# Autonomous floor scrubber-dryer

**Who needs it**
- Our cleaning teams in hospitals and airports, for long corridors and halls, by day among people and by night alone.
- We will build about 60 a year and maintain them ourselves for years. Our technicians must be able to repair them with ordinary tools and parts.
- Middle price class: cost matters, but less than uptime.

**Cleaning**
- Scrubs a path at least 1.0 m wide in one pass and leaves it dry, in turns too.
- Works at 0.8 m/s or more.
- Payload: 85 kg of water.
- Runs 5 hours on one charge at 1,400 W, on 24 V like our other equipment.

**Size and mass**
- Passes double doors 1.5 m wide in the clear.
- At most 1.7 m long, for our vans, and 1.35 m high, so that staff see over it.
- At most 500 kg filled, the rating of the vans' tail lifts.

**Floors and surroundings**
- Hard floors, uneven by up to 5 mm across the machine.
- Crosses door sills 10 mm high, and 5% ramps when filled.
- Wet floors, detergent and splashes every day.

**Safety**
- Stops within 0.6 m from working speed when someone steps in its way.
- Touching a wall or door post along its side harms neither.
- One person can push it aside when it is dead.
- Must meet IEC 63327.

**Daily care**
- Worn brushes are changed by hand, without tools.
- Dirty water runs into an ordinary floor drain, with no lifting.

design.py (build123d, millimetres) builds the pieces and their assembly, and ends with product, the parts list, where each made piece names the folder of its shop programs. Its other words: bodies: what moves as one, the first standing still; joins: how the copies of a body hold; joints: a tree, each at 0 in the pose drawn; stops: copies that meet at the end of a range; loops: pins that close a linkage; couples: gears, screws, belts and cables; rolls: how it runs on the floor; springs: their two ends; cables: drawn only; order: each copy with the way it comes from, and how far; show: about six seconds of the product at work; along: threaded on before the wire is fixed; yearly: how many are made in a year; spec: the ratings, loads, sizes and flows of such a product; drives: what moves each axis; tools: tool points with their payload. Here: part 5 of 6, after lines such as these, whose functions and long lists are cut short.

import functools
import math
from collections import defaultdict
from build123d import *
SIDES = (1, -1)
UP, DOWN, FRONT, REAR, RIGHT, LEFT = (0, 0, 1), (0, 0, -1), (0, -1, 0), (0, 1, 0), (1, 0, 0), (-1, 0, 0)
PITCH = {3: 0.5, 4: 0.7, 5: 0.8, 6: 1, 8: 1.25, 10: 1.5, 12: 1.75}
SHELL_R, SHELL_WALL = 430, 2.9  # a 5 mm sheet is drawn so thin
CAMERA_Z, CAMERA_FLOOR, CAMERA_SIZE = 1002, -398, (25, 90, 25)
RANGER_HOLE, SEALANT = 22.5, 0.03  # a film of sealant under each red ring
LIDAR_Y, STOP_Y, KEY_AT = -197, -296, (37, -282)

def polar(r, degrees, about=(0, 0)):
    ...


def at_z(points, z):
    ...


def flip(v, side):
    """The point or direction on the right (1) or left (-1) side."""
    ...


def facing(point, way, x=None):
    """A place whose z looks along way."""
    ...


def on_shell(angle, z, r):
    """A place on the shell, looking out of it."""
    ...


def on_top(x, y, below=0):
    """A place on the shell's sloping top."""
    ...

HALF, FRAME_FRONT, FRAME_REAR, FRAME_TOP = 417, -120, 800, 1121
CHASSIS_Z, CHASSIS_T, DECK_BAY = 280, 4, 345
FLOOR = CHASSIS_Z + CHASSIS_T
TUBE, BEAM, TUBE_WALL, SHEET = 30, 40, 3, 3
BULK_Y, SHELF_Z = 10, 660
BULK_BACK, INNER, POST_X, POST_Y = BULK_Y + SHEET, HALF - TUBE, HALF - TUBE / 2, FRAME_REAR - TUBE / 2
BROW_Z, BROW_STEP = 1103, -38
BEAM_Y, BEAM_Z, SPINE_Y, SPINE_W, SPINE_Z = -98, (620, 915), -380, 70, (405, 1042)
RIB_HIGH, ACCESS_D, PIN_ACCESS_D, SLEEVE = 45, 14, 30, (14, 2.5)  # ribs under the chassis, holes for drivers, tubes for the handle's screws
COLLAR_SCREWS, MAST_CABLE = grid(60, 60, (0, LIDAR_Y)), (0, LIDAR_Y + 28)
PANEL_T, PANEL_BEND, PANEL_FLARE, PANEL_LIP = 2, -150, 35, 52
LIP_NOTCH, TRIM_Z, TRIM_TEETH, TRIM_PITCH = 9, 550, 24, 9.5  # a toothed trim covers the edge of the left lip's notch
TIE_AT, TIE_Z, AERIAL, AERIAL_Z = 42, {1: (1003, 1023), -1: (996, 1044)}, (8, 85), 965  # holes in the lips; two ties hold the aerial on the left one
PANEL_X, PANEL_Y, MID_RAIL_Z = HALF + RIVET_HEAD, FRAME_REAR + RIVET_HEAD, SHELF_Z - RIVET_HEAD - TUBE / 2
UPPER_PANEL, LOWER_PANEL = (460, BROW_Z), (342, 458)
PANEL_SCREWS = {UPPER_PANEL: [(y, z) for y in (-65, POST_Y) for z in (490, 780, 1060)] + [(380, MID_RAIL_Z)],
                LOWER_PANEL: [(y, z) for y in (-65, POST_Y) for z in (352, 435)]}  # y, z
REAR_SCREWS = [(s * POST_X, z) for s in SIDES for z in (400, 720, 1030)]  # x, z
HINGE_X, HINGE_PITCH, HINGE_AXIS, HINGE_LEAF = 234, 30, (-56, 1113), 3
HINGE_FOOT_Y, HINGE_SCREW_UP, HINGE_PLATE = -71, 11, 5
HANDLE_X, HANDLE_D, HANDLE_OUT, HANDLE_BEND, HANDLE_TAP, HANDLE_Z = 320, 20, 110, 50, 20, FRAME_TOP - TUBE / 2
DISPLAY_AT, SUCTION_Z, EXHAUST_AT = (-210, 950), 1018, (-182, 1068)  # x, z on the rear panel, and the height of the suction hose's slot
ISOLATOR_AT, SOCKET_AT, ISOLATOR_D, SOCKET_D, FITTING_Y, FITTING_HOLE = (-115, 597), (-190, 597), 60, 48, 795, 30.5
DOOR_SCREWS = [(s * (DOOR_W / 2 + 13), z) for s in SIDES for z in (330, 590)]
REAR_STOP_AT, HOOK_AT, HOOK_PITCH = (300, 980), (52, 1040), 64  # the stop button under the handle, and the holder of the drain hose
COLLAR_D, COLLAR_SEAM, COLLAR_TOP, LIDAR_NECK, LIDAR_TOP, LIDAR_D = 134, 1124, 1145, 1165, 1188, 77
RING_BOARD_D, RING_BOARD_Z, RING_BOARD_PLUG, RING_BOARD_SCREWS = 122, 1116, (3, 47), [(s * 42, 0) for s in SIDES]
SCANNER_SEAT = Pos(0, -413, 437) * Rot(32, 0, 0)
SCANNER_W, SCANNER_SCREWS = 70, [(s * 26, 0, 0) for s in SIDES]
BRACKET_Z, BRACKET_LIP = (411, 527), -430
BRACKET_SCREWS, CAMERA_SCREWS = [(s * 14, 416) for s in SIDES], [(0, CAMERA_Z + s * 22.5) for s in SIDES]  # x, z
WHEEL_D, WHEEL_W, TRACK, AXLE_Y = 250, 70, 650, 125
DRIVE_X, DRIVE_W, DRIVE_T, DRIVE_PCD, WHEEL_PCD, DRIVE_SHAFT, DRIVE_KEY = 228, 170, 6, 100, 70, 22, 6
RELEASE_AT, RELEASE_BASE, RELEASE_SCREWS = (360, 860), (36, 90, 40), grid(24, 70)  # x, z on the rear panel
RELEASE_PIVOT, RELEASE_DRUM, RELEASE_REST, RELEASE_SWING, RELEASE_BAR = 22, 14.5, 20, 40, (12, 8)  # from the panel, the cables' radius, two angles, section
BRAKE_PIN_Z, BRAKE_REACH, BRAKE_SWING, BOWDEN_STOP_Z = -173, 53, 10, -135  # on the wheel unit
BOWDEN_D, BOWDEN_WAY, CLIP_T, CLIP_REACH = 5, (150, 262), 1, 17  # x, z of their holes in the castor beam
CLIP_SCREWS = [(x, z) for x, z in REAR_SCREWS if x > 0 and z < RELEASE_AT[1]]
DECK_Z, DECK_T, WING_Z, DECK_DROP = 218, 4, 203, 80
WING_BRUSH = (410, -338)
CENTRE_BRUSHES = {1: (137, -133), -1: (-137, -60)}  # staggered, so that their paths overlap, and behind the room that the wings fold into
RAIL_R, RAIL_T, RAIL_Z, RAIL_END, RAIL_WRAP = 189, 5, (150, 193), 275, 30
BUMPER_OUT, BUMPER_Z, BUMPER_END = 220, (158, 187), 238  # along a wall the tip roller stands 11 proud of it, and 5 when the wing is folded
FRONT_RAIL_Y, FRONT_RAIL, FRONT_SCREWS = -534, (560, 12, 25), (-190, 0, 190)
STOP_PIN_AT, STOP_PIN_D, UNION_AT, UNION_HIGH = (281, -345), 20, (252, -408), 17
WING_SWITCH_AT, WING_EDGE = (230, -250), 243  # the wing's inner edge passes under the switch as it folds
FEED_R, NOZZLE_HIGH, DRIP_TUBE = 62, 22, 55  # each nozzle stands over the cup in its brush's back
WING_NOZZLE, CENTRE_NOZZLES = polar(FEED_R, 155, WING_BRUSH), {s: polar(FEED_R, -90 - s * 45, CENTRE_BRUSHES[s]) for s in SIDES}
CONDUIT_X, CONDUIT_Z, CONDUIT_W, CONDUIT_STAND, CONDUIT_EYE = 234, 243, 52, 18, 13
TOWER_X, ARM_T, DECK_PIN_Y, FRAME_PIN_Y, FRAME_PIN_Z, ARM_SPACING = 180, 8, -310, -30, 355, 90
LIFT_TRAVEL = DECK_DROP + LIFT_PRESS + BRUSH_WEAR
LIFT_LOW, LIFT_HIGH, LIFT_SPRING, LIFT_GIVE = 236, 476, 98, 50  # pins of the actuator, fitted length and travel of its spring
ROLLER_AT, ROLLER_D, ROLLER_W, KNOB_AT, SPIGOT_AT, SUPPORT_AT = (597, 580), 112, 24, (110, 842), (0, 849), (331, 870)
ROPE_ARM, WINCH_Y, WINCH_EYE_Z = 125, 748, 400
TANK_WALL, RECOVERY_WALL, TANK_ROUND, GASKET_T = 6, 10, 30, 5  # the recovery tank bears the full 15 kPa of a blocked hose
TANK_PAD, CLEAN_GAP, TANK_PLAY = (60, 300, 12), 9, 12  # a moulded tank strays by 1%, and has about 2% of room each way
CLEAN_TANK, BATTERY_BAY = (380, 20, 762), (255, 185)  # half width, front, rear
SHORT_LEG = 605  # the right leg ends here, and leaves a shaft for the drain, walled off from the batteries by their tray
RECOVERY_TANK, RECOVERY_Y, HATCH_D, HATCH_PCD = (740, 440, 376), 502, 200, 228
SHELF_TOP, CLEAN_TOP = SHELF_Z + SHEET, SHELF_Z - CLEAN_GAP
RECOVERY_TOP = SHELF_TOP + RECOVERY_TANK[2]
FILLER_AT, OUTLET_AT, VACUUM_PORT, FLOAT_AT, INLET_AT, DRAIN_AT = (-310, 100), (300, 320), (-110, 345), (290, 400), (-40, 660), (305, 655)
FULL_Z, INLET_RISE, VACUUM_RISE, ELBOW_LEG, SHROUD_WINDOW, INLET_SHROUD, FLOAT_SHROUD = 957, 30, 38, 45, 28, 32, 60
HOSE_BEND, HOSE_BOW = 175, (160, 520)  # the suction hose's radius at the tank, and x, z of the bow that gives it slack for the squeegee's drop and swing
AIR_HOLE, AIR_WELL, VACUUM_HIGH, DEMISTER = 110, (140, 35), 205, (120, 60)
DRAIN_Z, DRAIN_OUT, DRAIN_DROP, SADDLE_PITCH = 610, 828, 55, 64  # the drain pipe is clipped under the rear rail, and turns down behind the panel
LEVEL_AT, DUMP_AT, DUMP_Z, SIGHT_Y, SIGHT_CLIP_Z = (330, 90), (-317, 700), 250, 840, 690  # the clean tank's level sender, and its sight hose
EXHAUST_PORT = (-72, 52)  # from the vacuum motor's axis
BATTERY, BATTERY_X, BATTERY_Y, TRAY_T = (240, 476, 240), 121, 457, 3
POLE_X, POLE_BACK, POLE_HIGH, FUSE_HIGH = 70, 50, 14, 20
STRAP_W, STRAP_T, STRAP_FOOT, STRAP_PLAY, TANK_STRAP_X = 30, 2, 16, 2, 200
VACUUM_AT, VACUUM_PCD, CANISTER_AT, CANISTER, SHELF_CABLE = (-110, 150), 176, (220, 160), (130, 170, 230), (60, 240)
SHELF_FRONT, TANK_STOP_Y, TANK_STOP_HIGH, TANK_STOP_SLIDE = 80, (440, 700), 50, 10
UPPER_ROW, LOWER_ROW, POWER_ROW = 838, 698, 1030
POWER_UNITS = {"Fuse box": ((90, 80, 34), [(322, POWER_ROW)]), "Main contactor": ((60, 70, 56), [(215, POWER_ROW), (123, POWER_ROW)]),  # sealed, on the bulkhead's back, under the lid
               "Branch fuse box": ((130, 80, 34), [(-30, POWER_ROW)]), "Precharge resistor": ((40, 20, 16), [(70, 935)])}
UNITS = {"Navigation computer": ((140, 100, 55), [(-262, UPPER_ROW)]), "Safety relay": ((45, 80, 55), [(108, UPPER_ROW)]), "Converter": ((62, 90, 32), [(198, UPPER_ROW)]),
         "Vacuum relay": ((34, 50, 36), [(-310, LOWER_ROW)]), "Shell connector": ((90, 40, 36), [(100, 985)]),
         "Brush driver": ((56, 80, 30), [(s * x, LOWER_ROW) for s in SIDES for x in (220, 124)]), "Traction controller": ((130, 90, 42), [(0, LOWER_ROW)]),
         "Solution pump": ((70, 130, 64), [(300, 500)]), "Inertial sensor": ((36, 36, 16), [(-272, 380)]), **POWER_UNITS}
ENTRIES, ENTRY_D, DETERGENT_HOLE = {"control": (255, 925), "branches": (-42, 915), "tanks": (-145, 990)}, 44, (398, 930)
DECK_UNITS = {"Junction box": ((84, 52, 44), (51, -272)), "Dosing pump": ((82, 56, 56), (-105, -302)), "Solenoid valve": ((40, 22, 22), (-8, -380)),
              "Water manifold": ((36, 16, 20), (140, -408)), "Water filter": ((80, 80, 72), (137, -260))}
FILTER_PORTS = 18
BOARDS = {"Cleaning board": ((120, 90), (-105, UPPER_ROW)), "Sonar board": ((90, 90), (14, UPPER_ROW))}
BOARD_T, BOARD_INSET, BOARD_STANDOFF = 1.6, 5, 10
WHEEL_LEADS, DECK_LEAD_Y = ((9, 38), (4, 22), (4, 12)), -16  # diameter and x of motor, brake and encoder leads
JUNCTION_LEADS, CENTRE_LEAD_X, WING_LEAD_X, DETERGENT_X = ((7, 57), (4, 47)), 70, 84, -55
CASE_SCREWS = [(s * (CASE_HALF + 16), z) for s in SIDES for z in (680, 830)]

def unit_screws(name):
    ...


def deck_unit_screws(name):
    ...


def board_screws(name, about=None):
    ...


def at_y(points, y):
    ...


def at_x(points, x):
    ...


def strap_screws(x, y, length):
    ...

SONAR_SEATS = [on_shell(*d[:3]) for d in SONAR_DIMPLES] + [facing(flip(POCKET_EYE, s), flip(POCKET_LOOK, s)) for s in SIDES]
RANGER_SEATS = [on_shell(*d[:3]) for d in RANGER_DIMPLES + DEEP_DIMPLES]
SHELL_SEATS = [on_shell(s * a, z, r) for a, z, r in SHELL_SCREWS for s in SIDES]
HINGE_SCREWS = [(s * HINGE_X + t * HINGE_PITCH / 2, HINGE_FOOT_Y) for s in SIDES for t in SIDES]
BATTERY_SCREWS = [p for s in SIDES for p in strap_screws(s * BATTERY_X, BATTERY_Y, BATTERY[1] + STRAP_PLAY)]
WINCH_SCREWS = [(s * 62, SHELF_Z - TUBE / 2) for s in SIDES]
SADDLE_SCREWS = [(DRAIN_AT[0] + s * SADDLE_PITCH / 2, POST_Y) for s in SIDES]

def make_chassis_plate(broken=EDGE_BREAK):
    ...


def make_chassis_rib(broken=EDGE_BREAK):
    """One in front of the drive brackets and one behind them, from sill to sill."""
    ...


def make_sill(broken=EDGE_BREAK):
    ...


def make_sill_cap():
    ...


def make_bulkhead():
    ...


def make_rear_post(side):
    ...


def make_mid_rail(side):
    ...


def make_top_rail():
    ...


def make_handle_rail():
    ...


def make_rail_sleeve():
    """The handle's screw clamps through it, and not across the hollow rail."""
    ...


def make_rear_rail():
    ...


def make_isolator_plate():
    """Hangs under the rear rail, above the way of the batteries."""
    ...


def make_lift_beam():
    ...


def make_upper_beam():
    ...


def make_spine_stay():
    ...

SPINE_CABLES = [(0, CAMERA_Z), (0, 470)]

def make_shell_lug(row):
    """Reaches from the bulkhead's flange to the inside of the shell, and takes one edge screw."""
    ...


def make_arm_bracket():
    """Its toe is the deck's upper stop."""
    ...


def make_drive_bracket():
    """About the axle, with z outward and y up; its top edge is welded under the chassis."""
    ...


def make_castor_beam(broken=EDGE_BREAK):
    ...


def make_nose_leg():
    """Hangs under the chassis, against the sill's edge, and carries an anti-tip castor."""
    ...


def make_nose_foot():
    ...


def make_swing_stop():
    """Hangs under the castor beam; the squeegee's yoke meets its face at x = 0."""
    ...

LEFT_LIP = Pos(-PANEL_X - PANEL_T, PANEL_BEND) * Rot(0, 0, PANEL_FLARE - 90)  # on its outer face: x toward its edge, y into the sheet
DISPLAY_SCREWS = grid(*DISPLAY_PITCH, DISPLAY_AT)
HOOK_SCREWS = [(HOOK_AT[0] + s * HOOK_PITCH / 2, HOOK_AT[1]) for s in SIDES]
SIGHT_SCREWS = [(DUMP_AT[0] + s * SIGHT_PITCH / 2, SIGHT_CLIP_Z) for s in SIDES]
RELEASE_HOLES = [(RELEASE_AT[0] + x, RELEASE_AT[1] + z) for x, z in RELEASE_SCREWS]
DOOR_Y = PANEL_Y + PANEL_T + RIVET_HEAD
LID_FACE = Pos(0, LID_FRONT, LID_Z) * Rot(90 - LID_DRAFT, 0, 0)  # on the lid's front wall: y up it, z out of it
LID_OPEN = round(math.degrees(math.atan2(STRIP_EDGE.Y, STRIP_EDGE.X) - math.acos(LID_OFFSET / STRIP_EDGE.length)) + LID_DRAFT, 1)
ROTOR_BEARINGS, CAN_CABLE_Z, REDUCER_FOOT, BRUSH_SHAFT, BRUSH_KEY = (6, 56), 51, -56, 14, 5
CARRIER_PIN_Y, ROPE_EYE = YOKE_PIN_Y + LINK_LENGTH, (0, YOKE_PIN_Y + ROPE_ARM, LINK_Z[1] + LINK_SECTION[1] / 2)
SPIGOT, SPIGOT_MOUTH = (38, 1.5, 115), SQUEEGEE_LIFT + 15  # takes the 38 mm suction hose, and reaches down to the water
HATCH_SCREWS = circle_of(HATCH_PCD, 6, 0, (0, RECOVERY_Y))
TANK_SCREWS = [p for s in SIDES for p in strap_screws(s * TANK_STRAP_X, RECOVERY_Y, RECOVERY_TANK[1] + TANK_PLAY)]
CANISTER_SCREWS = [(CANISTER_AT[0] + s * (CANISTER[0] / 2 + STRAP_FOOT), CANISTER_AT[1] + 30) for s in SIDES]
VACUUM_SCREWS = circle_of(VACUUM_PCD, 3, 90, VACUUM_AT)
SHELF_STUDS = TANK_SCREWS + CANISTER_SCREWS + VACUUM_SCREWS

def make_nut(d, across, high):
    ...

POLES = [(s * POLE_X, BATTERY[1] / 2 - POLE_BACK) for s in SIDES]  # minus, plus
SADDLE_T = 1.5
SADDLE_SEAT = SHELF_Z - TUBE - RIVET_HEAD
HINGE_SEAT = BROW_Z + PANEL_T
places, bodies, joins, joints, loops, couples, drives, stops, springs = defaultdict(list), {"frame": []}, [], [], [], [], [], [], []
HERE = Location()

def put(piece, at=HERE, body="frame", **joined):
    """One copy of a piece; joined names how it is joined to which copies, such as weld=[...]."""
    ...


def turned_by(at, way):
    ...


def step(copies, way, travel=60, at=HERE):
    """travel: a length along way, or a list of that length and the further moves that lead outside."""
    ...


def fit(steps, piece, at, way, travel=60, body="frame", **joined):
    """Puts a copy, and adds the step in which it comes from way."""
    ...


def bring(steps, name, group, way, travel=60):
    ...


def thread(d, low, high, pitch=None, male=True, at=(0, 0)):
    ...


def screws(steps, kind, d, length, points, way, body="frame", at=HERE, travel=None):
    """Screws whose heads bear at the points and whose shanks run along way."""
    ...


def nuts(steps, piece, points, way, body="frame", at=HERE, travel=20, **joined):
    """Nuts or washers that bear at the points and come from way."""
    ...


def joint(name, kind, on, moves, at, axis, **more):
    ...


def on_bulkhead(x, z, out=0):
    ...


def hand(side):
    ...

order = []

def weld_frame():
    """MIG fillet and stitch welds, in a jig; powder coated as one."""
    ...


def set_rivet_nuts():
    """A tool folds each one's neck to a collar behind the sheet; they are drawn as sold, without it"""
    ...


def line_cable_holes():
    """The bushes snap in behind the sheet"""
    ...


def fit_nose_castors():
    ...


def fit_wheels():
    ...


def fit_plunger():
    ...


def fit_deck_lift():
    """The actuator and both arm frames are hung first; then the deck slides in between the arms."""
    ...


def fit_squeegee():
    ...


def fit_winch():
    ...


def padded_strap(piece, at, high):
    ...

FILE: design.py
def fit_tanks():
    """The drain is screwed to its tank. Each other fitting sits in a rubber bush whose lip springs out behind the tank's wall"""
    clean = fit(order, "Clean tank", HERE, UP, 860)
    fit(order, "Outlet valve", facing((OUTLET_AT[0], CLEAN_TANK[1], OUTLET_AT[1]), FRONT, RIGHT), FRONT, 40, press=clean)
    fit(order, "Dump elbow", facing((*DUMP_AT, FLOOR), DOWN, REAR), DOWN, 80, press=clean)
    fit(order, "Battery tray", Pos(0, BATTERY_Y, FLOOR), UP, 860)
    shelf, tank = [], []
    sheet = fit(shelf, "Tank shelf", HERE, UP)
    shelf.append(step([put("Clinch stud M6", Pos(*p, SHELF_Z), press=sheet) for p in SHELF_STUDS], DOWN, 25))
    fit(shelf, "Shelf bush", Pos(*SHELF_CABLE, SHELF_TOP), UP, 20, press=sheet)
    shelf.append(step([put("Tank pad", Pos(s * (CLEAN_TANK[0] + BATTERY_BAY[0]) / 2, SHORT_LEG - 200, SHELF_Z - TANK_PAD[2]), glue=sheet) for s in SIDES], DOWN, 25))
    bring(order, "shelf", shelf, UP, [14, (860, 0, 0)])
    screws(order, "Button", 5, 16, [(s * POST_X, SHELF_FRONT, SHELF_TOP) for s in SIDES], DOWN)
    fit(order, "Level sender", Pos(*LEVEL_AT, CLEAN_TOP), UP, 860, press=clean)
    fit(order, "Filler neck", Pos(*FILLER_AT, CLEAN_TOP), UP, 480, press=clean)
    dirty = fit(tank, "Recovery tank", HERE, UP)
    fit(tank, "Drain waste", Pos(*DRAIN_AT, SHELF_TOP), UP, [60, (-DRAIN_AT[0], RECOVERY_Y - DRAIN_AT[1], 0), (0, 0, 400)])  # through the hatch
    fit(tank, "Tank hatch", Pos(0, RECOVERY_Y, RECOVERY_TOP), UP)
    screws(tank, "Tapping", 4.2, 13, at_z(HATCH_SCREWS, RECOVERY_TOP + 5), DOWN)
    fit(tank, "Vacuum elbow", facing((*VACUUM_PORT, RECOVERY_TOP), UP, FRONT), UP, 140, press=dirty)
    fit(tank, "Hose elbow", facing((*INLET_AT, RECOVERY_TOP), UP, REAR), UP, 140, press=dirty)
    fit(tank, "Float switch", Pos(*FLOAT_AT, RECOVERY_TOP), UP, 130, press=dirty)
    bring(order, "recovery tank", tank, UP, 480)
    fit(order, "Drain pipe", Pos(*DRAIN_AT, SHELF_TOP), DOWN, [50, (0, 250, 0)])
    fit(order, "Pipe saddle", Pos(DRAIN_AT[0], POST_Y, DRAIN_Z), DOWN, [120, (0, 120, 0)])
    screws(order, "Button", 5, 16, at_z(SADDLE_SCREWS, SADDLE_SEAT - SADDLE_T), UP)
    for s in SIDES:
        fit(order, "Tank stop", Pos(s * RECOVERY_TANK[0] / 2, sum(TANK_STOP_Y) / 2, SHELF_TOP) * Rot(0, 0, 90 - 90 * s), (s, 0, 0), 80)
        screws(order, "Button", 5, 20, [(s * POST_X, y, SHELF_TOP + SHEET) for y in TANK_STOP_Y], DOWN)
        bring(order, f"{hand(s).lower()} tank strap", padded_strap("Tank strap", Pos(s * TANK_STRAP_X, RECOVERY_Y, SHELF_TOP), RECOVERY_TANK[2])[1], UP, 480)
    fit(order, "Detergent canister", Pos(*CANISTER_AT, SHELF_TOP), UP, 480)
    fit(order, "Canister strap", Pos(CANISTER_AT[0], CANISTER_SCREWS[0][1], SHELF_TOP) * Rot(0, 0, 90), UP, 480)
    fit(order, "Vacuum gasket", Pos(*VACUUM_AT, SHELF_TOP), UP, 480)
    motor = fit(order, "Vacuum motor", Pos(*VACUUM_AT, SHELF_TOP + GASKET_T), UP, 480)
    nuts(order, "Lock nut M6", at_z(TANK_SCREWS + CANISTER_SCREWS, SHELF_TOP + STRAP_T) + at_z(VACUUM_SCREWS, SHELF_TOP + GASKET_T + 3), UP, travel=480)
    fit(order, "Demister", Pos(*VACUUM_AT, SHELF_TOP + GASKET_T + VACUUM_HIGH), UP, 300, press=motor)


def fit_batteries():
    """Each slides in from the rear with its strap on it, and is screwed down from under the chassis."""
    for s in SIDES:
        at, pack = Pos(s * BATTERY_X, BATTERY_Y, FLOOR + TRAY_T), []
        fit(pack, "Battery", at, UP)
        fit(pack, "Terminal fuse", at * Pos(*POLES[1], BATTERY[2] + POLE_HIGH), UP, 20)
        band, strap = padded_strap("Battery strap", at, BATTERY[2])
        nuts(strap, "Weld nut M6", at_z(strap_screws(0, 0, BATTERY[1] + STRAP_PLAY), STRAP_T), UP, at=at, weld=band)
        bring(pack, f"{hand(s).lower()} battery strap", strap, UP, 280)
        bring(order, f"{hand(s).lower()} battery", pack, REAR, 620)
    screws(order, "Locking", 6, 16, at_z(BATTERY_SCREWS, CHASSIS_Z), UP)
    for name, (x, z) in (("Isolator", ISOLATOR_AT), ("Charge socket", SOCKET_AT)):
        seat = facing((x, FITTING_Y, z), REAR, LEFT)
        fit(order, name, seat, REAR)
        fit(order, "Panel nut M30", seat * Pos(0, 0, -SHEET - 5), FRONT, [45, (0, 0, -60), (0, 120, 0)])


def fit_electronics():
    sideways = [270, (900, 0, 0)]
    for name, (_, spots) in UNITS.items():
        if name in POWER_UNITS:
            order.append(step([put(name, facing((x, BULK_BACK, z), REAR, LEFT)) for x, z in spots], REAR, [4, (0, 0, 180)] if spots[0][1] == POWER_ROW else [62, (0, 0, 240)]))
            screws(order, "Button", 4, 6, at_y(unit_screws(name), BULK_BACK + 3), FRONT, travel=[60, (0, 0, 240)])
            continue
        way_in = sideways if spots[0][1] > BEAM_Z[0] else 450
        order.append(step([put(name, on_bulkhead(*spot)) for spot in spots], FRONT, way_in))
        screws(order, "Button", 4, 6, at_y(unit_screws(name), BULK_Y - 3), REAR, travel=way_in)
    for name, (_, spot) in BOARDS.items():
        order.append(step([put("Standoff M3x10", on_bulkhead(*p)) for p in board_screws(name)], FRONT, sideways))
        fit(order, name, on_bulkhead(*spot, BOARD_STANDOFF), FRONT, sideways)
        screws(order, "Button", 3, 6, at_y(board_screws(name), BULK_Y - BOARD_STANDOFF - BOARD_T), REAR, travel=sideways)
    fit(order, "Electronics cover", HERE, FRONT, sideways)
    screws(order, "Button", 4, 6, at_y(CASE_SCREWS, BULK_Y - PANEL_T), REAR, travel=sideways)

def fit_front():
    at, scanner, shell, collar = facing((0, SPINE_Y, CAMERA_Z), FRONT, RIGHT), [], [], []
    order.append(step([put("Camera body", at), put("Camera glass", at)], FRONT))
    screws(order, "Button", 3, 6, at_y(CAMERA_SCREWS, SPINE_Y + SHEET), FRONT)
    fit(scanner, "Scanner bracket", HERE, FRONT)
    fit(scanner, "Low scanner", SCANNER_SEAT, turned_by(SCANNER_SEAT, FRONT), 80)
    screws(scanner, "Socket", 3, 14, [(x, y, -8) for x, y, _ in SCANNER_SCREWS], UP, at=SCANNER_SEAT)
    bring(order, "scanner", scanner, FRONT)
    screws(order, "Socket", 4, 55, at_y(BRACKET_SCREWS, BRACKET_LIP), REAR)
    screws(order, "Tapping", 4.2, 16, [(0, SPINE_Y + SHEET, BRACKET_Z[1] - 12)], FRONT, travel=[40, (500, 0, 0)])
    fit(shell, "Front shell", HERE, FRONT)

    def through_shell(seat, pieces, nut, nut_high, length, wall=SHELL_WALL):
        for names in pieces:
            shell.append(step([put(name, seat) for name in names], UP, length, seat))
        shell.append(step(put(nut, seat * Pos(0, 0, -wall - nut_high)), DOWN, length, seat))

    for seat in SONAR_SEATS:
        through_shell(seat * Pos(0, 0, SEALANT), [["Sensor ring"], ["Sonar"]], "Sensor nut M12", 4, 34, SHELL_WALL + SEALANT)
    for seat in RANGER_SEATS:
        through_shell(seat, [["Ranger"]], "Panel nut M22", 5, 30)
    fit(shell, "Button plate", on_top(0, STOP_Y, SHELL_WALL), DOWN, 30)
    through_shell(on_top(0, STOP_Y), [["Stop button", "Stop button head"]], "Panel nut M22", 5, 55, SHELL_WALL + SHEET)
    through_shell(on_top(*KEY_AT), [["Key switch"]], "Panel nut M19", 5, 42, SHELL_WALL + SHEET)
    order.extend([{"group": "shell", "steps": shell}, step("@shell", FRONT, [150, (0, 0, 15), (0, -210, 0)])])
    for seat in SHELL_SEATS:
        screws(order, "Button", 5, 12, [(0, 0, 0)], DOWN, at=seat)
    axis = Pos(0, LIDAR_Y)
    fit(collar, "Collar base", axis, UP)
    fit(collar, "Light board", axis * Pos(0, 0, RING_BOARD_Z), UP)
    screws(collar, "Tapping", 2.9, 9.5, at_z(RING_BOARD_SCREWS, RING_BOARD_Z + BOARD_T), DOWN, at=axis)
    bring(order, "collar", collar, UP)
    fit(order, "Light collar", axis, UP)
    lidar = [put("Lidar base", axis), put("Lidar head", axis, "lidar head")]
    order.append(step(lidar, UP))
    screws(order, "Socket", 4, 65, at_z(COLLAR_SCREWS, COLLAR_TOP + 2), DOWN)
    joint("lidar", "hinge", "frame", "lidar head", (0, LIDAR_Y, LIDAR_NECK), UP)
    drives.append({"joint": "lidar", "by": lidar, "rated": 0.01, "peak": 0.03, "speed": 3600})


def fit_covers():
    for s in SIDES:
        for span, level in ((LOWER_PANEL, "lower"), (UPPER_PANEL, "upper")):
            if s < 0 and span == UPPER_PANEL:
                trimmed = []
                panel = fit(trimmed, "Left upper panel", HERE, LEFT)
                fit(trimmed, "Edge trim", LEFT_LIP * Pos(PANEL_LIP - LIP_NOTCH, 0, TRIM_Z), turned_by(LEFT_LIP, RIGHT), 20, glue=panel)
                bring(order, "trimmed panel", trimmed, LEFT, 80)
            else:
                fit(order, f"{hand(s)} {level} panel", HERE, (s, 0, 0), 80)
            screws(order, "Socket" if span == LOWER_PANEL else "Button", 5, 16, at_x(PANEL_SCREWS[span], s * (PANEL_X + PANEL_T)), (-s, 0, 0))
    beside = LEFT_LIP * Pos(PANEL_LIP - AERIAL[0] / 2, -AERIAL[0] / 2)
    aerial = fit(order, "Aerial", beside * Pos(0, 0, AERIAL_Z), LEFT, 40)
    order.append({"put": [put("Cable tie", beside * Pos(0, 0, z), tie=[aerial, panel]) for z in TIE_Z[-1]], "in_place": "tied"})
    rear, face = [], PANEL_Y + PANEL_T
    on_panel = lambda x, z: facing((x, face, z), REAR, LEFT)
    panel = fit(rear, "Rear panel", HERE, REAR)
    fit(rear, "Touch panel", on_panel(*DISPLAY_AT), REAR)
    fit(rear, "Drain plug", on_panel(*HOOK_AT), REAR)
    fit(rear, "Sight clip", on_panel(DUMP_AT[0], SIGHT_CLIP_Z), REAR)
    lever = [put("Release base", on_panel(*RELEASE_AT)), put("Release lever", on_panel(*RELEASE_AT), "brake release")]
    rear.append(step(lever, REAR))
    joint("brake release", "hinge", "frame", "brake release", (RELEASE_AT[0], face + RELEASE_PIVOT, RELEASE_AT[1]), LEFT, range=[0, RELEASE_SWING], holds_by=lever)
    stops.extend({"joint": "brake release", "at": end, "between": lever} for end in (0, RELEASE_SWING))
    screws(rear, "Button", 4, 8, at_y(DISPLAY_SCREWS + HOOK_SCREWS + SIGHT_SCREWS + RELEASE_HOLES, PANEL_Y), REAR)
    rear.append(step([put(name, on_panel(*REAR_STOP_AT)) for name in ("Stop button", "Stop button head")], REAR))
    fit(rear, "Panel nut M22", on_panel(*REAR_STOP_AT) * Pos(0, 0, -PANEL_T - 5), FRONT, 50)
    fit(rear, "Exhaust grille", on_panel(*EXHAUST_AT), REAR, snap=panel)
    nuts(rear, "Rivet nut M5", at_y(DOOR_SCREWS, face), REAR, crimp=panel)
    bring(order, "rear panel", rear, REAR, 150)
    order.append(step([put("Cable clip", on_panel(*p)) for p in CLIP_SCREWS], REAR))
    screws(order, "Button", 5, 16, [(x, face + CLIP_T * ((x, z) in CLIP_SCREWS), z) for x, z in REAR_SCREWS], FRONT)
    fit(order, "Battery door", HERE, REAR, 120)
    screws(order, "Button", 5, 16, at_y(DOOR_SCREWS, DOOR_Y + PANEL_T), FRONT)
    fit(order, "Handle", Pos(0, face, HANDLE_Z), REAR)
    screws(order, "Locking", 8, 45, [(s * HANDLE_X, FRAME_REAR - TUBE, HANDLE_Z) for s in SIDES], REAR)


def fit_hinges():
    for s in SIDES:
        fit(order, f"{hand(s)} top strip", HERE, UP, 40)
        order.append(step([put("Hinge foot", Pos(s * HINGE_X, 0)), put("Hinge leaf", Pos(s * HINGE_X, 0), "lid")], UP, 40))
    screws(order, "Button", 5, 16, at_z(HINGE_SCREWS, HINGE_SEAT + HINGE_LEAF), DOWN)
    nuts(order, "Lock nut M5", at_z(HINGE_SCREWS, BROW_Z - SHEET), DOWN)


def fit_lid():
    seals, lid = [fit(order, "Lid seal", Pos(s * (HALF - 9), 410, FRAME_TOP), UP, 20, glue=f"Top rail-{k + 1}") for k, s in enumerate(SIDES)], []
    cover = fit(lid, "Top cover", HERE, UP, body="lid")
    lid.append(step([put("Lid rib", Pos(x, 0), "lid", glue=cover) for x, _ in HINGE_SCREWS], DOWN, 40))
    bring(order, "lid", lid, turned_by(LID_FACE, REAR), 40)
    screws(order, "Button", 5, 16, [(x, HINGE_SCREW_UP, 0) for x, _ in HINGE_SCREWS], DOWN, "lid", LID_FACE)
    joint("lid", "hinge", "frame", "lid", (0, *HINGE_AXIS), RIGHT, range=[0, LID_OPEN], holds_by=["Hinge foot-1", "Hinge leaf-1"])
    stops.extend([{"joint": "lid", "at": 0, "between": [cover, seals[0]]}, {"joint": "lid", "at": LID_OPEN, "between": [cover, "Right top strip-1"]}])


weld_frame()
set_rivet_nuts()
line_cable_holes()
rolling = fit_wheels()
fit_nose_castors()
fit_plunger()
fit_deck_lift()
fit_squeegee()
fit_tanks()
fit_batteries()
fit_winch()
fit_electronics()
fit_hinges()
fit_front()
fit_covers()
fit_lid()


# ---------------------------------------------------------------- cables and hoses
# 25.6 V, 350 Ah: two batteries in parallel, each with a 100 A fuse on its plus pole; isolator; fuse box with the 125 A main fuse (25 mm2).
# From the fuse box, whenever the isolator is on: safety relay (2 A fuse), converter (7.5 A) and charge socket (60 A, 16 mm2).
# 24 V drive rail, 55 A at work and 100 A with every drive at its rating, through two contactors in series. The safety relay holds both coils and watches
#   both mirror contacts; it shuts the second one 1 s after the first, when a 10 ohm resistor across it has charged the drives. Then the branch fuse box:
#   60 A, 10 mm2: traction controller, 2 x 40 A: wheel motors (15 A, 35 A peak, 4 mm2), their brakes (1 A, applied when dead) and encoders
#   4 x 20 A, 2.5 mm2: brush drivers, 15 A (30 A peak): brush motors and their Hall sensors (10 A, 27 A peak, 1.5 mm2)
#   30 A slow, 4 mm2: vacuum relay, 40 A: vacuum motor (24 A, 4 mm2)
#   10 A, 1.5 mm2: cleaning board, 8 A: both actuators (3.5 A and 1.5 A), solution pump, dosing pump, valve, vacuum relay's coil;
#     it counts both actuators' Hall pulses from their upper end switches, and reads the wing switches, the float switch and the level sender
# 12 V, 8 A, from the converter: computer (lidar, low scanner, camera, inertial sensor, touch panel, aerial) and sonar board (16 sonars, fired in four groups; light ring).
# Both channels of the front and the rear stop button, the key, the brake lever's switch and the charge socket's pilot contact go to the safety relay.
#   They drop both contactors, and the key resets them. The relay also holds the traction controller's safe-torque-off and brake inputs:
#   The low scanner's field, as wide as the wings and 560 deep before the bumper, and the three safety edges give a protective stop, which resets itself
#     2 s after they are clear. While it lasts the robot may only back away, at 0.2 m/s.
#   The relay reads both encoders, and stops the robot above 0.9 m/s; above 0.2 m/s in reverse, or with the short field that is used beside walls and posts.
#   A wing's edge is live only along its front. Its flank folds the wing; the wing's switch then slows the robot and holds the deck lift, with no stop.
# CAN links computer, boards, drivers and traction controller.
# All leads of the shell end in one connector, with a loop that lets the shell be drawn off. All fuses but the batteries' own are changed under the lid.
# Each lead is drawn as one round cable without its plug or lug, and each hose as a cable without its clips
cables = []
BLACK, RED, SIGNAL, HOSE = "black rubber", "red rubber", "grey plastic", "#b8bdb9 plastic"
BUS_Z, LANE_Y, BACK_LANE_Y = (UPPER_ROW + LOWER_ROW) / 2 - 4, -52, 62  # between the rows of units, in front of them, behind the bulkhead


def cable(d, finish, *route):
    """A cable from corner to corner, bent at over three diameters. A body's name in the route holds the corners that follow."""
    body, corners, through = "frame", [], []
    for item in route:
        if isinstance(item, str):
            body = item
        elif not corners or (Vector(item) - corners[-1][1]).length > 0.1:
            corners.append((body, Vector(item)))
    legs = [b[1] - a[1] for a, b in zip(corners, corners[1:])]
    backs = [0] + [d * max(1, 3.3 * math.tan(math.radians(a.get_angle(b)) / 2)) for a, b in zip(legs, legs[1:])] + [0]
    for k, leg in enumerate(legs):
        way, room = leg.normalized(), min(1, 0.98 * leg.length / max(backs[k] + backs[k + 1], 0.1))
        for (body, corner), back in ((corners[k], backs[k]), (corners[k + 1], -backs[k + 1])):
            point = [round(v, 1) for v in corner + way * back * room]
            if not through or math.dist(point, through[-1][1]) > 0.5:
                through.append([body, point, [round(v, 3) for v in way]])
    cables.append({"d": d, "finish": finish, "through": through})


def lead(name, z, aside=0, number=0):
    """From a unit's upper or lower socket straight to the height z."""
    (_, high, deep), spots = UNITS[name]
    x, middle = spots[number]
    y = BULK_BACK + 5 * deep / 12 if name in POWER_UNITS else BULK_Y - 5 * deep / 12
    return [(x + aside, y, middle + math.copysign(high / 2 + 5, z - middle)), (x + aside, y, z)]


BOARD_PLUGS = {"Cleaning board": {"supply": (-42, -33), "deck actuator": (-24, -33), "squeegee actuator": (-6, -33), "solution pump": (12, -33), "deck": (38, -33),
                                  "can": (-42, 35), "vacuum relay": (-20, 35), "float": (0, 35), "level": (20, 35), "can out": (40, 35),
                                  "deck hall": (46, 20), "squeegee hall": (46, 8)},
               "Sonar board": {"supply": (24, -35), "can": (-24, -35), "light": (0, -35), **{k: (-27 + 18 * (k % 4), 32 - 10 * (k // 4)) for k in range(16)}}}


def plug(name, which, z, y=-30):
    """From a board's socket out to y, and on to the height z."""
    x, up = (a + b for a, b in zip(BOARDS[name][1], BOARD_PLUGS[name][which]))
    return [(x, BULK_Y - BOARD_STANDOFF - BOARD_T, up), (x, y, up), (x, y, z)]


def link(d, finish, first, second, *between):
    cable(d, finish, *first, *between, *second[::-1])


def passage(entry, aside, up, back=BACK_LANE_Y, front=LANE_Y):
    """Forward through one of the bulkhead's cable entries."""
    x, z = ENTRIES[entry]
    return [(x + aside, back, z + up), (x + aside, front, z + up)]


def to_deck(start, x, z, aside=0):
    """Down through the comb and over the deck's rear edge, at half the deck's travel, so that it is as long raised as lowered."""
    low = z - LIFT_TRAVEL / 2
    return [*start, (x, DECK_LEAD_Y, 470), (x, DECK_LEAD_Y, low), (x + aside / 2, -48, low), "deck", (x + aside, -112, z)]


def to_shelf(aside, back, z, top):
    """Over the batteries at the height z, and up through the shelf's collar to the height top."""
    x, y = SHELF_CABLE[0] + aside, SHELF_CABLE[1] + back
    return [(x, 420, z), (x, y, z), (x, y, top), (x, BACK_LANE_Y, top)]


def lay_supply():
    top = FLOOR + TRAY_T + BATTERY[2] + POLE_HIGH
    minus = lambda side, up=0, back=0: (side * BATTERY_X + POLES[0][0], BATTERY_Y + POLES[0][1] + back, top + up)
    plus = lambda side, up=0, back=0: (side * BATTERY_X + POLES[1][0], BATTERY_Y + POLES[1][1] + back, top + FUSE_HIGH + up)
    isolator, socket = (Vector(x, FITTING_Y - 42, z) for x, z in (ISOLATOR_AT, SOCKET_AT))
    cable(10, RED, plus(1), plus(1, 36), plus(-1, 36), plus(-1))
    cable(10, BLACK, minus(1, -5, -11), minus(1, 9, -60), minus(-1, 9, -60), minus(-1, -5, -11))
    cable(10, RED, plus(-1, -10, 12), plus(-1, -10, 48), (isolator.X - 7, 715, isolator.Z), isolator - Vector(7, 0, 0))
    cable(10, RED, isolator + Vector(7, 0, 0), (isolator.X + 7, 720, isolator.Z), (-60, 640, 615), *to_shelf(8, -7, 615, 790), *lead("Fuse box", 790, -3)[::-1])
    cable(10, BLACK, minus(-1), minus(-1, 36), *to_shelf(-8, -7, 600, 775), *lead("Fuse box", 775, 8)[::-1])
    for s, finish in ((-1, RED), (1, BLACK)):
        start = socket + Vector(6 * s, 0, 0)
        cable(8, finish, start, (start.X, 720, start.Z), (start.X + 20, 640, 630), *to_shelf(9 * s, 5, 630, 752 + 6 * s), *lead("Fuse box", 752 + 6 * s, 22.5 - 4.5 * s)[::-1])
    cable(3, SIGNAL, socket + Vector(0, 0, 8), (socket.X, 720, socket.Z + 8), (socket.X + 20, 640, 642), *to_shelf(0, 3, 642, 805), (ENTRIES["control"][0], BACK_LANE_Y, 805),
          *passage("control", 0, -12, front=-30), *lead("Safety relay", ENTRIES["control"][1] - 12, 12)[::-1])
    over, under = POWER_ROW + 79, POWER_ROW - 76
    link(10, RED, lead("Fuse box", over, -20), lead("Main contactor", over, 10))
    link(10, RED, lead("Main contactor", under, -10), lead("Main contactor", under, 10, 1))
    link(10, RED, lead("Main contactor", over, -10, 1), lead("Branch fuse box", over, 30))
    link(10, BLACK, lead("Fuse box", 870, -15), lead("Branch fuse box", 870, 38))
    link(4, BLACK, lead("Precharge resistor", under + 12), lead("Main contactor", under + 12, -16, 1))
    level = ENTRIES["control"][1]
    for aside, up, d, finish, start, end in ((12, -4, 5, BLACK, ("Fuse box", -29, 0), ("Converter", 15)), (10, 6, 4, BLACK, ("Fuse box", -24, 0), ("Safety relay", 6)),
                                             (0, 8, 4, SIGNAL, ("Main contactor", 16, 0), ("Safety relay", 0)), (-10, 2, 4, SIGNAL, ("Main contactor", -4, 1), ("Safety relay", -6))):
        link(d, finish, lead(start[0], POWER_ROW - 62, *start[1:]), lead(end[0], level + up, end[1]), *passage("control", aside, up, front=-30))
    x, z = REAR_STOP_AT
    cable(5, SIGNAL, (x, PANEL_Y + PANEL_T - 46, z), (x, 736, z), (x + 20, 736, 1066), (x + 20, 270, 1066), (x + 20, BACK_LANE_Y, level - 8), *passage("control", -8, -8, front=-36),
          *lead("Safety relay", level - 8, -12)[::-1])


def lay_power():
    loads = [(6, lead("Vacuum relay", BUS_Z, 6)), *[(6, lead("Brush driver", BUS_Z, 12, number)) for number in (2, 3)], (5, plug("Cleaning board", "supply", BUS_Z + 8)),
             (8, lead("Traction controller", BUS_Z + 10, 35)), *[(6, lead("Brush driver", BUS_Z, 12, number)) for number in (1, 0)]]
    for k, (d, end) in enumerate(loads):  # each from a fuse of its own
        start = lead("Branch fuse box", POWER_ROW - 60, 9 * k - 39)
        way = passage("branches", 4.5 * (k - 3), 8 * (k % 2) - 6, start[0][1], LANE_Y + 8 * (k % 2))
        link(d, BLACK, start, end, *way, (*way[1][:2], end[-1][2]))
    for number in range(4):
        link(3, SIGNAL, lead("Traction controller", BUS_Z - 2, -10 * number), lead("Brush driver", BUS_Z - 2, -10, number))
    link(4, SIGNAL, lead("Safety relay", BUS_Z), lead("Traction controller", BUS_Z, 20))
    link(4, SIGNAL, lead("Safety relay", BUS_Z + 6, 12), lead("Traction controller", BUS_Z + 6, 27))  # both encoders' tracks
    link(4, BLACK, lead("Converter", BUS_Z + 4, -15), lead("Navigation computer", BUS_Z + 4, 40))
    link(4, BLACK, lead("Converter", BUS_Z + 8), plug("Sonar board", "supply", BUS_Z + 8))
    link(4, SIGNAL, lead("Navigation computer", BUS_Z, 25), lead("Traction controller", BUS_Z, -40))
    link(4, SIGNAL, lead("Navigation computer", 912, 42), plug("Cleaning board", "can", 912))
    link(4, SIGNAL, plug("Cleaning board", "can out", BUS_Z + 12), plug("Sonar board", "can", BUS_Z + 12))
    link(3, SIGNAL, plug("Cleaning board", "vacuum relay", BUS_Z - 6, LANE_Y), lead("Vacuum relay", BUS_Z - 6, -6), (-280, LANE_Y, BUS_Z - 6))
    link(4, SIGNAL, lead("Inertial sensor", 430), lead("Navigation computer", 745, -10))
    (x, y), (entry, level) = VACUUM_AT, ENTRIES["tanks"]
    cable(7, BLACK, *lead("Vacuum relay", 635), (-310, LANE_Y, 635), (-348, LANE_Y, 680), (-348, LANE_Y, level - 6), *passage("tanks", -10, -6)[::-1],
          (-220, 100, 920), (-220, y, 720), (x - 55, y, 720))
    x, z = DISPLAY_AT
    cable(5, BLACK, (x, PANEL_Y + PANEL_T, z), (x, 750, z), (x - 20, 750, 1062), (x - 20, 200, 1062), *passage("tanks", -9, 7, front=-30), *lead("Navigation computer", level + 7, 22)[::-1])
    to_board = lambda which, aside, up, y: [*passage("tanks", aside, up, front=y), *plug("Cleaning board", which, level + up, y)[::-1]]
    cable(4, SIGNAL, (*FLOAT_AT, RECOVERY_TOP + 12), (*FLOAT_AT, 1066), (FLOAT_AT[0], 280, 1066), (20, 280, 1066), (20, BACK_LANE_Y, level + 10), *to_board("float", 2, 10, -30))
    cable(4, SIGNAL, (*LEVEL_AT, CLEAN_TOP + 24), (*LEVEL_AT, 715), (290, BACK_LANE_Y, 715), (entry, BACK_LANE_Y, 715), *to_board("level", 0, -12, -24))
    start = lambda aside: [(34 + aside, WINCH_Y - 15, 590), (34 + aside, 690, 590), (SHELF_CABLE[0] + aside, 600, 642)]
    cable(5, BLACK, *start(-3), *to_shelf(-3, 14, 642, 820), (entry + 8, BACK_LANE_Y, 820), *to_board("squeegee actuator", 8, -6, -42))
    cable(4, SIGNAL, *start(3), *to_shelf(3, 14, 642, 830), (entry + 13, BACK_LANE_Y, 830), *to_board("squeegee hall", 13, 3, -36))


def lay_drives():
    for k, s in enumerate(SIDES):
        under = CHASSIS_Z - RIB_HIGH - 20
        for (d, aside), (x, top) in zip(WHEEL_LEADS, ((DRIVE_X - 120, 49), (DRIVE_X - 173, 38), (DRIVE_X - 189, 25))):
            cable(d, BLACK, *lead("Traction controller", under, s * aside), (s * x, AXLE_Y, under), (s * x, AXLE_Y, WHEEL_D / 2 + top))
        (x, y), z, start = CENTRE_BRUSHES[s], DECK_Z + CAN_CABLE_Z, lead("Brush driver", 560, 0, 2 * k + 1)
        if s > 0:  # its gland points inward, the left one's forward
            cable(7, BLACK, *to_deck(start, CENTRE_LEAD_X, z, -28)[:-1], (CENTRE_LEAD_X - 28, y + 8, z), (x - 70, y, z), (x - 26, y, z))
        else:
            cable(7, BLACK, *to_deck(start, -CENTRE_LEAD_X, z), (-CENTRE_LEAD_X, y - 100, z), (x, y - 100, z), (x, y - 26, z))
        y, start, arch = WING_BRUSH[1], [*lead("Brush driver", 585, 0, 2 * k), (s * 220, LANE_Y, 530), (s * 140, LANE_Y, 515)], 305  # the arch gives as the wing folds
        cable(7, BLACK, *to_deck(start, s * WING_LEAD_X, arch), (s * WING_LEAD_X, y + 30, arch), (s * 135, y - 6, arch - 12), f"{hand(s).lower()} wing", (s * 185, y, CONDUIT_Z),
              (s * 316, y, CONDUIT_Z), (s * 341, y, WING_Z + CAN_CABLE_Z), (s * (WING_BRUSH[0] - 26), y, WING_Z + CAN_CABLE_Z))
    for d, finish, which, drop in ((5, BLACK, "deck actuator", 0), (4, SIGNAL, "deck hall", 8)):
        x, z = -70 - drop, LIFT_HIGH - 38 - drop
        cable(d, finish, *plug("Cleaning board", which, 560, LANE_Y), (x, LANE_Y, z - 28), (x, -120, z - 48), "actuator", (-55, -120, z), (-25, -120, z))
    cable(4, BLACK, *plug("Cleaning board", "solution pump", BUS_Z, LANE_Y), (260, LANE_Y, BUS_Z), (260, LANE_Y, 600), *lead("Solution pump", 600, -18)[::-1])
    cable(3, "stainless steel", "winch rod", (0, WINCH_Y, WINCH_EYE_Z - 10), "upper link", Vector(ROPE_EYE) + Vector(0, 0, 29))


def lay_release():
    """A Bowden cable from the lever to each brake, down the rear panel and through the castor beam; and the lead of the lever's switch."""
    (x, z), face, (way_x, way_z) = RELEASE_AT, PANEL_Y + PANEL_T, BOWDEN_WAY
    drum, clip, low = face + RELEASE_PIVOT - RELEASE_DRUM, face + CLIP_T + BOWDEN_D / 2, WHEEL_D / 2 - BRAKE_REACH
    for s in SIDES:
        aside = s * BOWDEN_D / 2
        down, through = POST_X - CLIP_REACH + aside, way_x + aside
        cable(BOWDEN_D, BLACK, "brake release", (x + aside, drum, z), "frame", (x + aside, drum, z - 60), (down, clip, 745), (down, clip, 370), (down - 25, clip + 2, way_z - aside), (down - 50, 770, way_z - aside),
              (through, 690 - aside, way_z), (through, 450, way_z), (s * 190, 260, 110), (s * 175, AXLE_Y + 15, low), (s * 135, AXLE_Y, low), (s * (DRIVE_X + BOWDEN_STOP_Z - 6), AXLE_Y, low),
              f"{hand(s).lower()} brake arm", (s * (DRIVE_X + BRAKE_PIN_Z), AXLE_Y, low))
    level = ENTRIES["control"][1]
    cable(4, SIGNAL, (x, face, z), (x, 745, z), (x - 32, 745, 1066), (x - 32, 270, 1066), (x - 32, BACK_LANE_Y, level - 2), *passage("control", 0, -2, front=-42), *lead("Safety relay", level - 2, 9)[::-1])


def lay_deck():
    (_, long, high), (x, y) = DECK_UNITS["Junction box"]
    z, rear = DECK_Z + high / 2, y + long / 2
    gland = lambda k, out: [(x + 26 * k, y - long / 2 - 12, z), (x + 26 * k, y - long / 2 - 12 - out, z)]
    starts = plug("Cleaning board", "deck", 560, LANE_Y), [*lead("Safety relay", BUS_Z + 14, -10), (98, LANE_Y, BUS_Z + 14), (98, LANE_Y, 560)]
    for (d, at), finish, start in zip(JUNCTION_LEADS, (BLACK, SIGNAL), starts):
        cable(d, finish, *to_deck(start, at, z + 12), (at, rear, z + 12))
    valve, pump, manifold = (DECK_UNITS[name][1] for name in ("Solenoid valve", "Dosing pump", "Water manifold"))
    cable(4, BLACK, "deck", *gland(-1, 20), (valve[0], -350, 268), (*valve, 268), (*valve, DECK_Z + 22))
    coil = [(-168 + 42 * math.cos(a), -395 + 17 * math.sin(a), 252 + 1.2 * a - 10 * math.sin(a)) for a in (-k * math.pi / 3 for k in range(1, 11))]  # its spare length
    cable(5, BLACK, "deck", *gland(0, 32), (-20, -352, 254), (-100, -385, 262), *[(a, b, c + 10) for a, b, c in coil], (pump[0], -362, 246), (pump[0], pump[1] - 28, 246))
    cable(4, BLACK, "deck", *gland(1, 30), (105, -425, 245), (215, -470, 232), (288, -500, 230), (288, FRONT_RAIL_Y - 6, 230))
    for s in SIDES:
        home = [(s * 222, -198, 278), (x - 25 + 6 * s, -198, 278), (x - 25 + 6 * s, -222, z), (x - 25 + 6 * s, rear, z)]
        cable(4, BLACK, "deck", (*flip(WING_SWITCH_AT, s), DECK_Z + 42), (*flip(WING_SWITCH_AT, s), 278), *home)
        edge, level = (RAIL_R + RAIL_T + BUMPER_OUT) / 2, sum(BUMPER_Z) / 2
        cable(3, BLACK, f"{hand(s).lower()} wing", *[(*flip(polar(r, a, WING_BRUSH), s), level) for r, a in ((edge, RAIL_WRAP), (edge, RAIL_WRAP + 6), (175, 60), (175, 100))],
              (s * 300, -172, level), "deck", (s * 260, -100, level + 28), (s * 260, -100, 272), (s * 260, -198, 272), *home[1:])
    # Water: tank, strainer, pump, filter, valve, manifold, and from its four equal orifices a hose to each brush's nozzle. Detergent is dosed into the manifold.
    x, z = OUTLET_AT
    cable(10, HOSE, (x, CLEAN_TANK[1] - 105, z), (x, -125, z), (x, -125, 396), *lead("Solution pump", 396)[::-1])
    level, ((_, _, high), (x, y)) = DECK_Z + 11, DECK_UNITS["Water filter"]
    port = lambda s: [(x + s * FILTER_PORTS, y, DECK_Z + high + 12), (x + s * FILTER_PORTS, y, DECK_Z + high + 40)]
    cable(8, HOSE, *lead("Solution pump", 598, 14), (314, -70, 598), (235, -66, 480), (235, -66, 270), (235, -110, 270), "deck", (215, -170, 325), (x + FILTER_PORTS, -205, 330), *port(1)[::-1])
    cable(8, HOSE, "deck", *port(-1), (-75, -345, 330), (-75, valve[1], level), (valve[0] - 32, valve[1], level))
    cable(8, HOSE, "deck", (valve[0] + 32, valve[1], level), (45, valve[1], level), (88, manifold[1], level - 1), (manifold[0] - 30, manifold[1], level - 1))
    (x, y), z = UNION_AT, DECK_Z + UNION_HIGH
    cable(8, HOSE, "deck", (manifold[0] + 30, y, level - 1), (TOWER_X - 5, y, z - 3), (TOWER_X + 20, y, z), (x - 28, y, z))
    cable(8, HOSE, "deck", (manifold[0], manifold[1] - 8, level - 1), (manifold[0], -446, level - 1), (-100, -446, level + 4), (-150, y, z), (28 - x, y, z))
    for s in SIDES:
        (out, back), port, under = WING_NOZZLE, WING_Z + NOZZLE_HIGH, CONDUIT_Z - 15
        cable(8, BLACK, "deck", (s * x, y + 28, z), f"{hand(s).lower()} wing", (s * (x + 15), WING_BRUSH[1] - 20, under), (s * (x + 15), back, under), (s * (out - 40), back, port), (s * (out - 28), back, port))
        (out, back), port, start = CENTRE_NOZZLES[s], DECK_Z + NOZZLE_HIGH, manifold[0] + 9 * s
        cable(6, HOSE, "deck", (start, manifold[1] + 8, level - 1), (start, -372, level - 1), (50 + 25 * s, -325, 288), (20 + 22 * s, -240, 288), (out - 52 * s, back - 28, port), (out - 52 * s, back, port),
              (out - 28 * s, back, port))
    cap, level, (x, z) = (CANISTER_AT[0], CANISTER_AT[1] - 45), DECK_Z + 28, DETERGENT_HOLE
    cable(4, HOSE, (*cap, SHELF_TOP + CANISTER[2] + 28), (*cap, 945), (x, cap[1], 945), (x, 60, z), (x, -70, z),
          *to_deck([(x, -70, 655), (-70, -70, 655), (-70, -70, 560)], DETERGENT_X, level + 24), (-35, -220, level), (-35, pump[1], level), (pump[0] + 53, pump[1], level))
    cable(4, HOSE, "deck", (pump[0] - 53, pump[1], level), (pump[0] - 68, pump[1], level), (pump[0] - 68, pump[1], 284), (0, -360, 280), (*manifold, 275), (*manifold, DECK_Z + 20))

def lay_sensors():
    seats = [(seat, 26) for seat in SONAR_SEATS] + [(seat, 20) for seat in RANGER_SEATS]
    pitch, middle = 3.3, UNITS["Shell connector"][1][0][0]
    for k, (seat, length) in enumerate(sorted(seats, key=lambda row: row[0].position.X)):
        tail, turn = ((seat * Pos(0, 0, -back)).position for back in (length, length + 12))
        x = turn.X if abs(turn.X) > SPINE_W else math.copysign(SPINE_W / 2 + 15, k - 7.5)  # round the spine
        aside, z, r = pitch * (k - 9), 740 + pitch * k, SHELL_R - 30
        first, last = math.degrees(math.atan2(x, -turn.Y)), math.degrees(math.asin((middle + aside) / r))
        ring = [on_shell(a, z, r).position for a in range(-60, 61, 15) if min(first, last) + 4 < a < max(first, last) - 4]  # tied to the inside of the shell
        gather = on_shell(last, z, r).position
        way = [(x, turn.Y, z), *ring[::1 if first < last else -1]] if abs(first - last) > 6 else []
        loop = [(gather.X, y, z) for y, z in ((-330, 600), (-250, 600), (-250, 1045))]
        cable(3, BLACK, tail, turn, (x, turn.Y, turn.Z), *way, gather, *loop, *lead("Shell connector", 1045, aside)[::-1])
        link(3, BLACK, lead("Shell connector", 945 - 8 * (k // 4), aside), plug("Sonar board", k, 945 - 8 * (k // 4), -18 - 5 * (k // 4)))
    to_computer = lambda z, aside: [(-50, -60, z), *lead("Navigation computer", z, aside)[::-1]]
    cable(5, BLACK, (0, SPINE_Y, CAMERA_Z), (0, -340, CAMERA_Z), (-50, -280, CAMERA_Z - 25), *to_computer(CAMERA_Z - 25, -10))
    scanner = lambda s: [(SCANNER_SEAT * Pos(2.2 * s, 28, 20)).position, (2.2 * s, -340, SPINE_CABLES[1][1]), (60 * s, -320, 560)]
    cable(4, BLACK, *scanner(-1), (-60, -320, 965), *to_computer(965, -25))
    cable(4, SIGNAL, *scanner(1), (106, LANE_Y, 560), (106, LANE_Y, BUS_Z + 14), *lead("Safety relay", BUS_Z + 14, 6)[::-1])  # its field outputs
    tip, out = PANEL_LIP - AERIAL[0] / 2, -AERIAL[0] / 2  # the aerial's lead slips in between lip and shell
    under_lip = [(LEFT_LIP * Pos(*p)).position for p in ((tip, out, AERIAL_Z), (tip, out, 952), (PANEL_LIP + 3, -1, 935), (PANEL_LIP + 1, 3.4, 918), (tip - 10, 4.5, 908), (0, 5, 930))]
    cable(2, BLACK, *under_lip, (-414, -124, 946), (-395, -110, 955), *lead("Navigation computer", 955, -55)[::-1])
    x, y = MAST_CABLE
    cable(4, BLACK, (x - 2.5, y - 2, COLLAR_TOP), (x - 2.5, y - 2, 1040), *to_computer(1040, -40))
    x, socket = RING_BOARD_PLUG[0], LIDAR_Y + RING_BOARD_PLUG[1]
    cable(3, BLACK, (x, socket, RING_BOARD_Z + BOARD_T), (x, socket, 1134), (x, y, 1134), (x, y, 1030), *plug("Sonar board", "light", 1030, -48)[::-1])
    for d, spot, length, aside in ((5, (0, STOP_Y), 46, 24), (4, KEY_AT, 34, 29)):
        tail, x = on_top(*spot, length).position, middle + aside
        cable(d, SIGNAL, tail, (tail.X, tail.Y + 2, 1000 + aside), (x, -330, 1000), (x, -330, 600), (x, -250, 600), (x, -250, 1045), *lead("Shell connector", 1045, aside)[::-1])
        link(d, SIGNAL, lead("Shell connector", 935, aside), lead("Safety relay", 905, aside - 24))


def lay_hoses():
    """Suction hose from squeegee to tank, both tanks' drain hoses, and the hoses from the float valve to the demister and from the vacuum motor to the grille."""
    x, y = SPIGOT_AT
    inlet = [INLET_AT[0], INLET_AT[1] + ELBOW_LEG, RECOVERY_TOP + INLET_RISE]
    arch = [([HOSE_BOW[0], inlet[1] + HOSE_BEND, HOSE_BOW[1]], UP), ([inlet[0], inlet[1] + HOSE_BEND, inlet[2] - HOSE_BEND], UP), (inlet, FRONT)]
    cables.append({"d": 42, "finish": BLACK, "through": [["squeegee", [x, y, SPIGOT_MOUTH + SPIGOT[2]], [0, 0.2, 1]], *[["frame", point, way] for point, way in arch]]})
    # The drain hose, 850 long, hangs in a loop from its plug. Taken off, it falls all the way and reaches a floor drain.
    mouth, r = DRAIN_Z - DRAIN_DROP, (DRAIN_AT[0] - HOOK_AT[0]) / 2
    loop = [([DRAIN_AT[0], DRAIN_OUT, mouth], DOWN), ([HOOK_AT[0] + r, DRAIN_OUT, mouth - r], LEFT), ([HOOK_AT[0], DRAIN_OUT, mouth], UP), ([HOOK_AT[0], PANEL_Y + PANEL_T + 48, HOOK_AT[1] - 36], UP)]
    cables.append({"d": 42, "finish": BLACK, "through": [["frame", point, way] for point, way in loop]})
    # The clear hose shows the clean tank's level, and is its overflow; out of its clip, it empties the tank.
    cable(25, HOSE, (DUMP_AT[0], DUMP_AT[1] + 40, DUMP_Z), (DUMP_AT[0], SIGHT_Y, DUMP_Z), (DUMP_AT[0], SIGHT_Y, SIGHT_CLIP_Z + 20))
    z, mouths, port = RECOVERY_TOP + VACUUM_RISE, SHELF_TOP + GASKET_T + VACUUM_HIGH, (VACUUM_AT[0] + EXHAUST_PORT[0], VACUUM_AT[1] + EXHAUST_PORT[1])
    cable(44, BLACK, (VACUUM_PORT[0], VACUUM_PORT[1] - ELBOW_LEG, z), (*VACUUM_AT, z), (*VACUUM_AT, mouths + DEMISTER[1]))
    cable(42, BLACK, (*port, mouths), (*port, EXHAUST_AT[1]), (EXHAUST_AT[0], PANEL_Y + PANEL_T - 30, EXHAUST_AT[1]))


lay_supply()
lay_power()
lay_drives()
lay_deck()
lay_release()
lay_sensors()
lay_hoses()

# ---------------------------------------------------------------- materials, finishes and bought units
STEEL, STAINLESS, ALU, ALU_SHEET, RUBBER = "mild steel S235", "stainless steel 304", "aluminium 6061-T6", "aluminium 5052-H32", "rubber EPDM"
TEAL, GREEN, DARK, FRAME_GREY, DECK_GREY = "#4fa59c paint", "#148a6c paint", "#383b3a paint", "#5b615f paint", "#403f3c plastic"
WHEEL_DRIVE = "planetary gear motor 24 V 300 W, 30:1, 100 rpm, with encoder and spring-applied brake 1.4 N m with a hand release for a Bowden cable"
DRIVE_WHEEL = "solid non-marking drive wheel 250 x 70, four-bolt rim"
BIG_CASTOR = "swivel castor, top plate 100 x 85, 125 x 37 polyurethane, 200 kg"
NOSE_CASTOR = "fixed castor, polyurethane 80 x 30, plate 100 x 85, 120 kg"
SMALL_CASTOR = "swivel castor 50 x 18, threaded stem M8 x 50, 40 kg"
PITCH_LINK = "turnbuckle link 145 +-6, two rod ends M10 of right and left hand with spacers and lock nuts, stainless"
ROD_END_THREAD = {"male": True, "d": 10, "pitch": PITCH[10], "from": [19, 0, 0], "to": [48, 0, 0]}
RELEASE_LEVER = "lever for two Bowden cables, 10 mm pull, with a detent at both ends and a position switch of two NC contacts"
BRUSH_MOTOR = "frameless brushless motor 60 x 18, bore 33, 24 V, 0.85 N m, Hall sensors"
REDUCER = "sealed planetary reducer 58 mm, 10:1, 20 N m, motor recess 40 H7, keyed shaft 14"
DECK_ACTUATOR = "electric linear actuator 24 V, 2200 N, 15 mm/s, stroke 120, end switches and Hall sensor"
SQUEEGEE_ACTUATOR = "electric linear actuator 24 V, 750 N, 15 mm/s, stroke 100, end switches and Hall sensor"
DISC_BRUSH = "disc brush 280 mm, nylon bristles, water cup with six holes, steel drive plate with three lugs for a magnetic driver"
LIDAR, CAMERA = "360 degree lidar, 30 m, with its brushless spin motor, 12 V 3 W", "stereo depth camera 90 x 25 x 25, USB 3"
STOP_BUTTON, HINGE = "emergency stop switch M22 with tall yellow collar, 40 mm mushroom, two NC contacts", "cranked torque hinge 52 mm, 8 N m, for M5"


def made(name, material, finish, **more):
    return {name: {"folder": name.lower().replace(" ", "_"), "material": material, "finish": finish, **more}}


def bought(name, what, finish, grams=None, **more):
    return {name: {"bought": what, "finish": finish, **({"grams": grams} if grams else {}), **more}}


def tapped(points, d, depth):
    return [thread(d, 0, depth, male=False, at=p) for p in points]


def deck_unit_threads(name):
    return tapped([(x - DECK_UNITS[name][1][0], 0) for x, _ in deck_unit_screws(name)], 4, 7)


WINCH_THREADS = [{"male": False, "d": 6, "pitch": PITCH[6], "from": [x, FRAME_REAR - TUBE - WINCH_Y, 0], "to": [x, FRAME_REAR - TUBE - WINCH_Y - 9, 0]} for x, _ in WINCH_SCREWS]
POLE_THREADS = [thread(8, BATTERY[2], BATTERY[2] + POLE_HIGH, male=False, at=pole) for pole in POLES]


def copies(piece, shape):
    return [at * shape for at in places[piece]]


if __name__ == "__main__":
    assembly = Compound(children=[
        *copies("Chassis plate", make_chassis_plate()),  # Chassis plate
        *copies("Castor beam", make_castor_beam()),  # Castor beam
        *copies("Weld nut M8", make_nut(8, 14, 6.5)),  # Weld nut M8
        *copies("Swing stop", make_swing_stop()),  # Swing stop
        *copies("Bulkhead", make_bulkhead()),  # Bulkhead
        *copies("Drive bracket", make_drive_bracket()),  # Drive bracket
        *copies("Chassis rib", make_chassis_rib()),  # Chassis rib
        *copies("Sill", make_sill()),  # Sill
        *copies("Sill cap", make_sill_cap()),  # Sill cap
        *copies("Nose leg", make_nose_leg()),  # Nose leg
        *copies("Nose foot", make_nose_foot()),  # Nose foot
        *copies("Right rear post", make_rear_post(1)),  # Right rear post
        *copies("Right mid rail", make_mid_rail(1)),  # Right mid rail
        *copies("Top rail", make_top_rail()),  # Top rail
        *copies("Arm bracket", make_arm_bracket()),  # Arm bracket
        *copies("Upper shell lug", make_shell_lug(0)),  # Upper shell lug
        *copies("Lower shell lug", make_shell_lug(1)),  # Lower shell lug
        *copies("Left rear post", make_rear_post(-1)),  # Left rear post
        *copies("Left mid rail", make_mid_rail(-1)),  # Left mid rail
        *copies("Rear rail", make_rear_rail()),  # Rear rail
        *copies("Isolator plate", make_isolator_plate()),  # Isolator plate
        *copies("Handle rail", make_handle_rail()),  # Handle rail
        *copies("Rail sleeve", make_rail_sleeve()),  # Rail sleeve
        *copies("Lift beam", make_lift_beam()),  # Lift beam
        *copies("Upper beam", make_upper_beam()),  # Upper beam
        *copies("Spine stay", make_spine_stay()),  # Spine stay
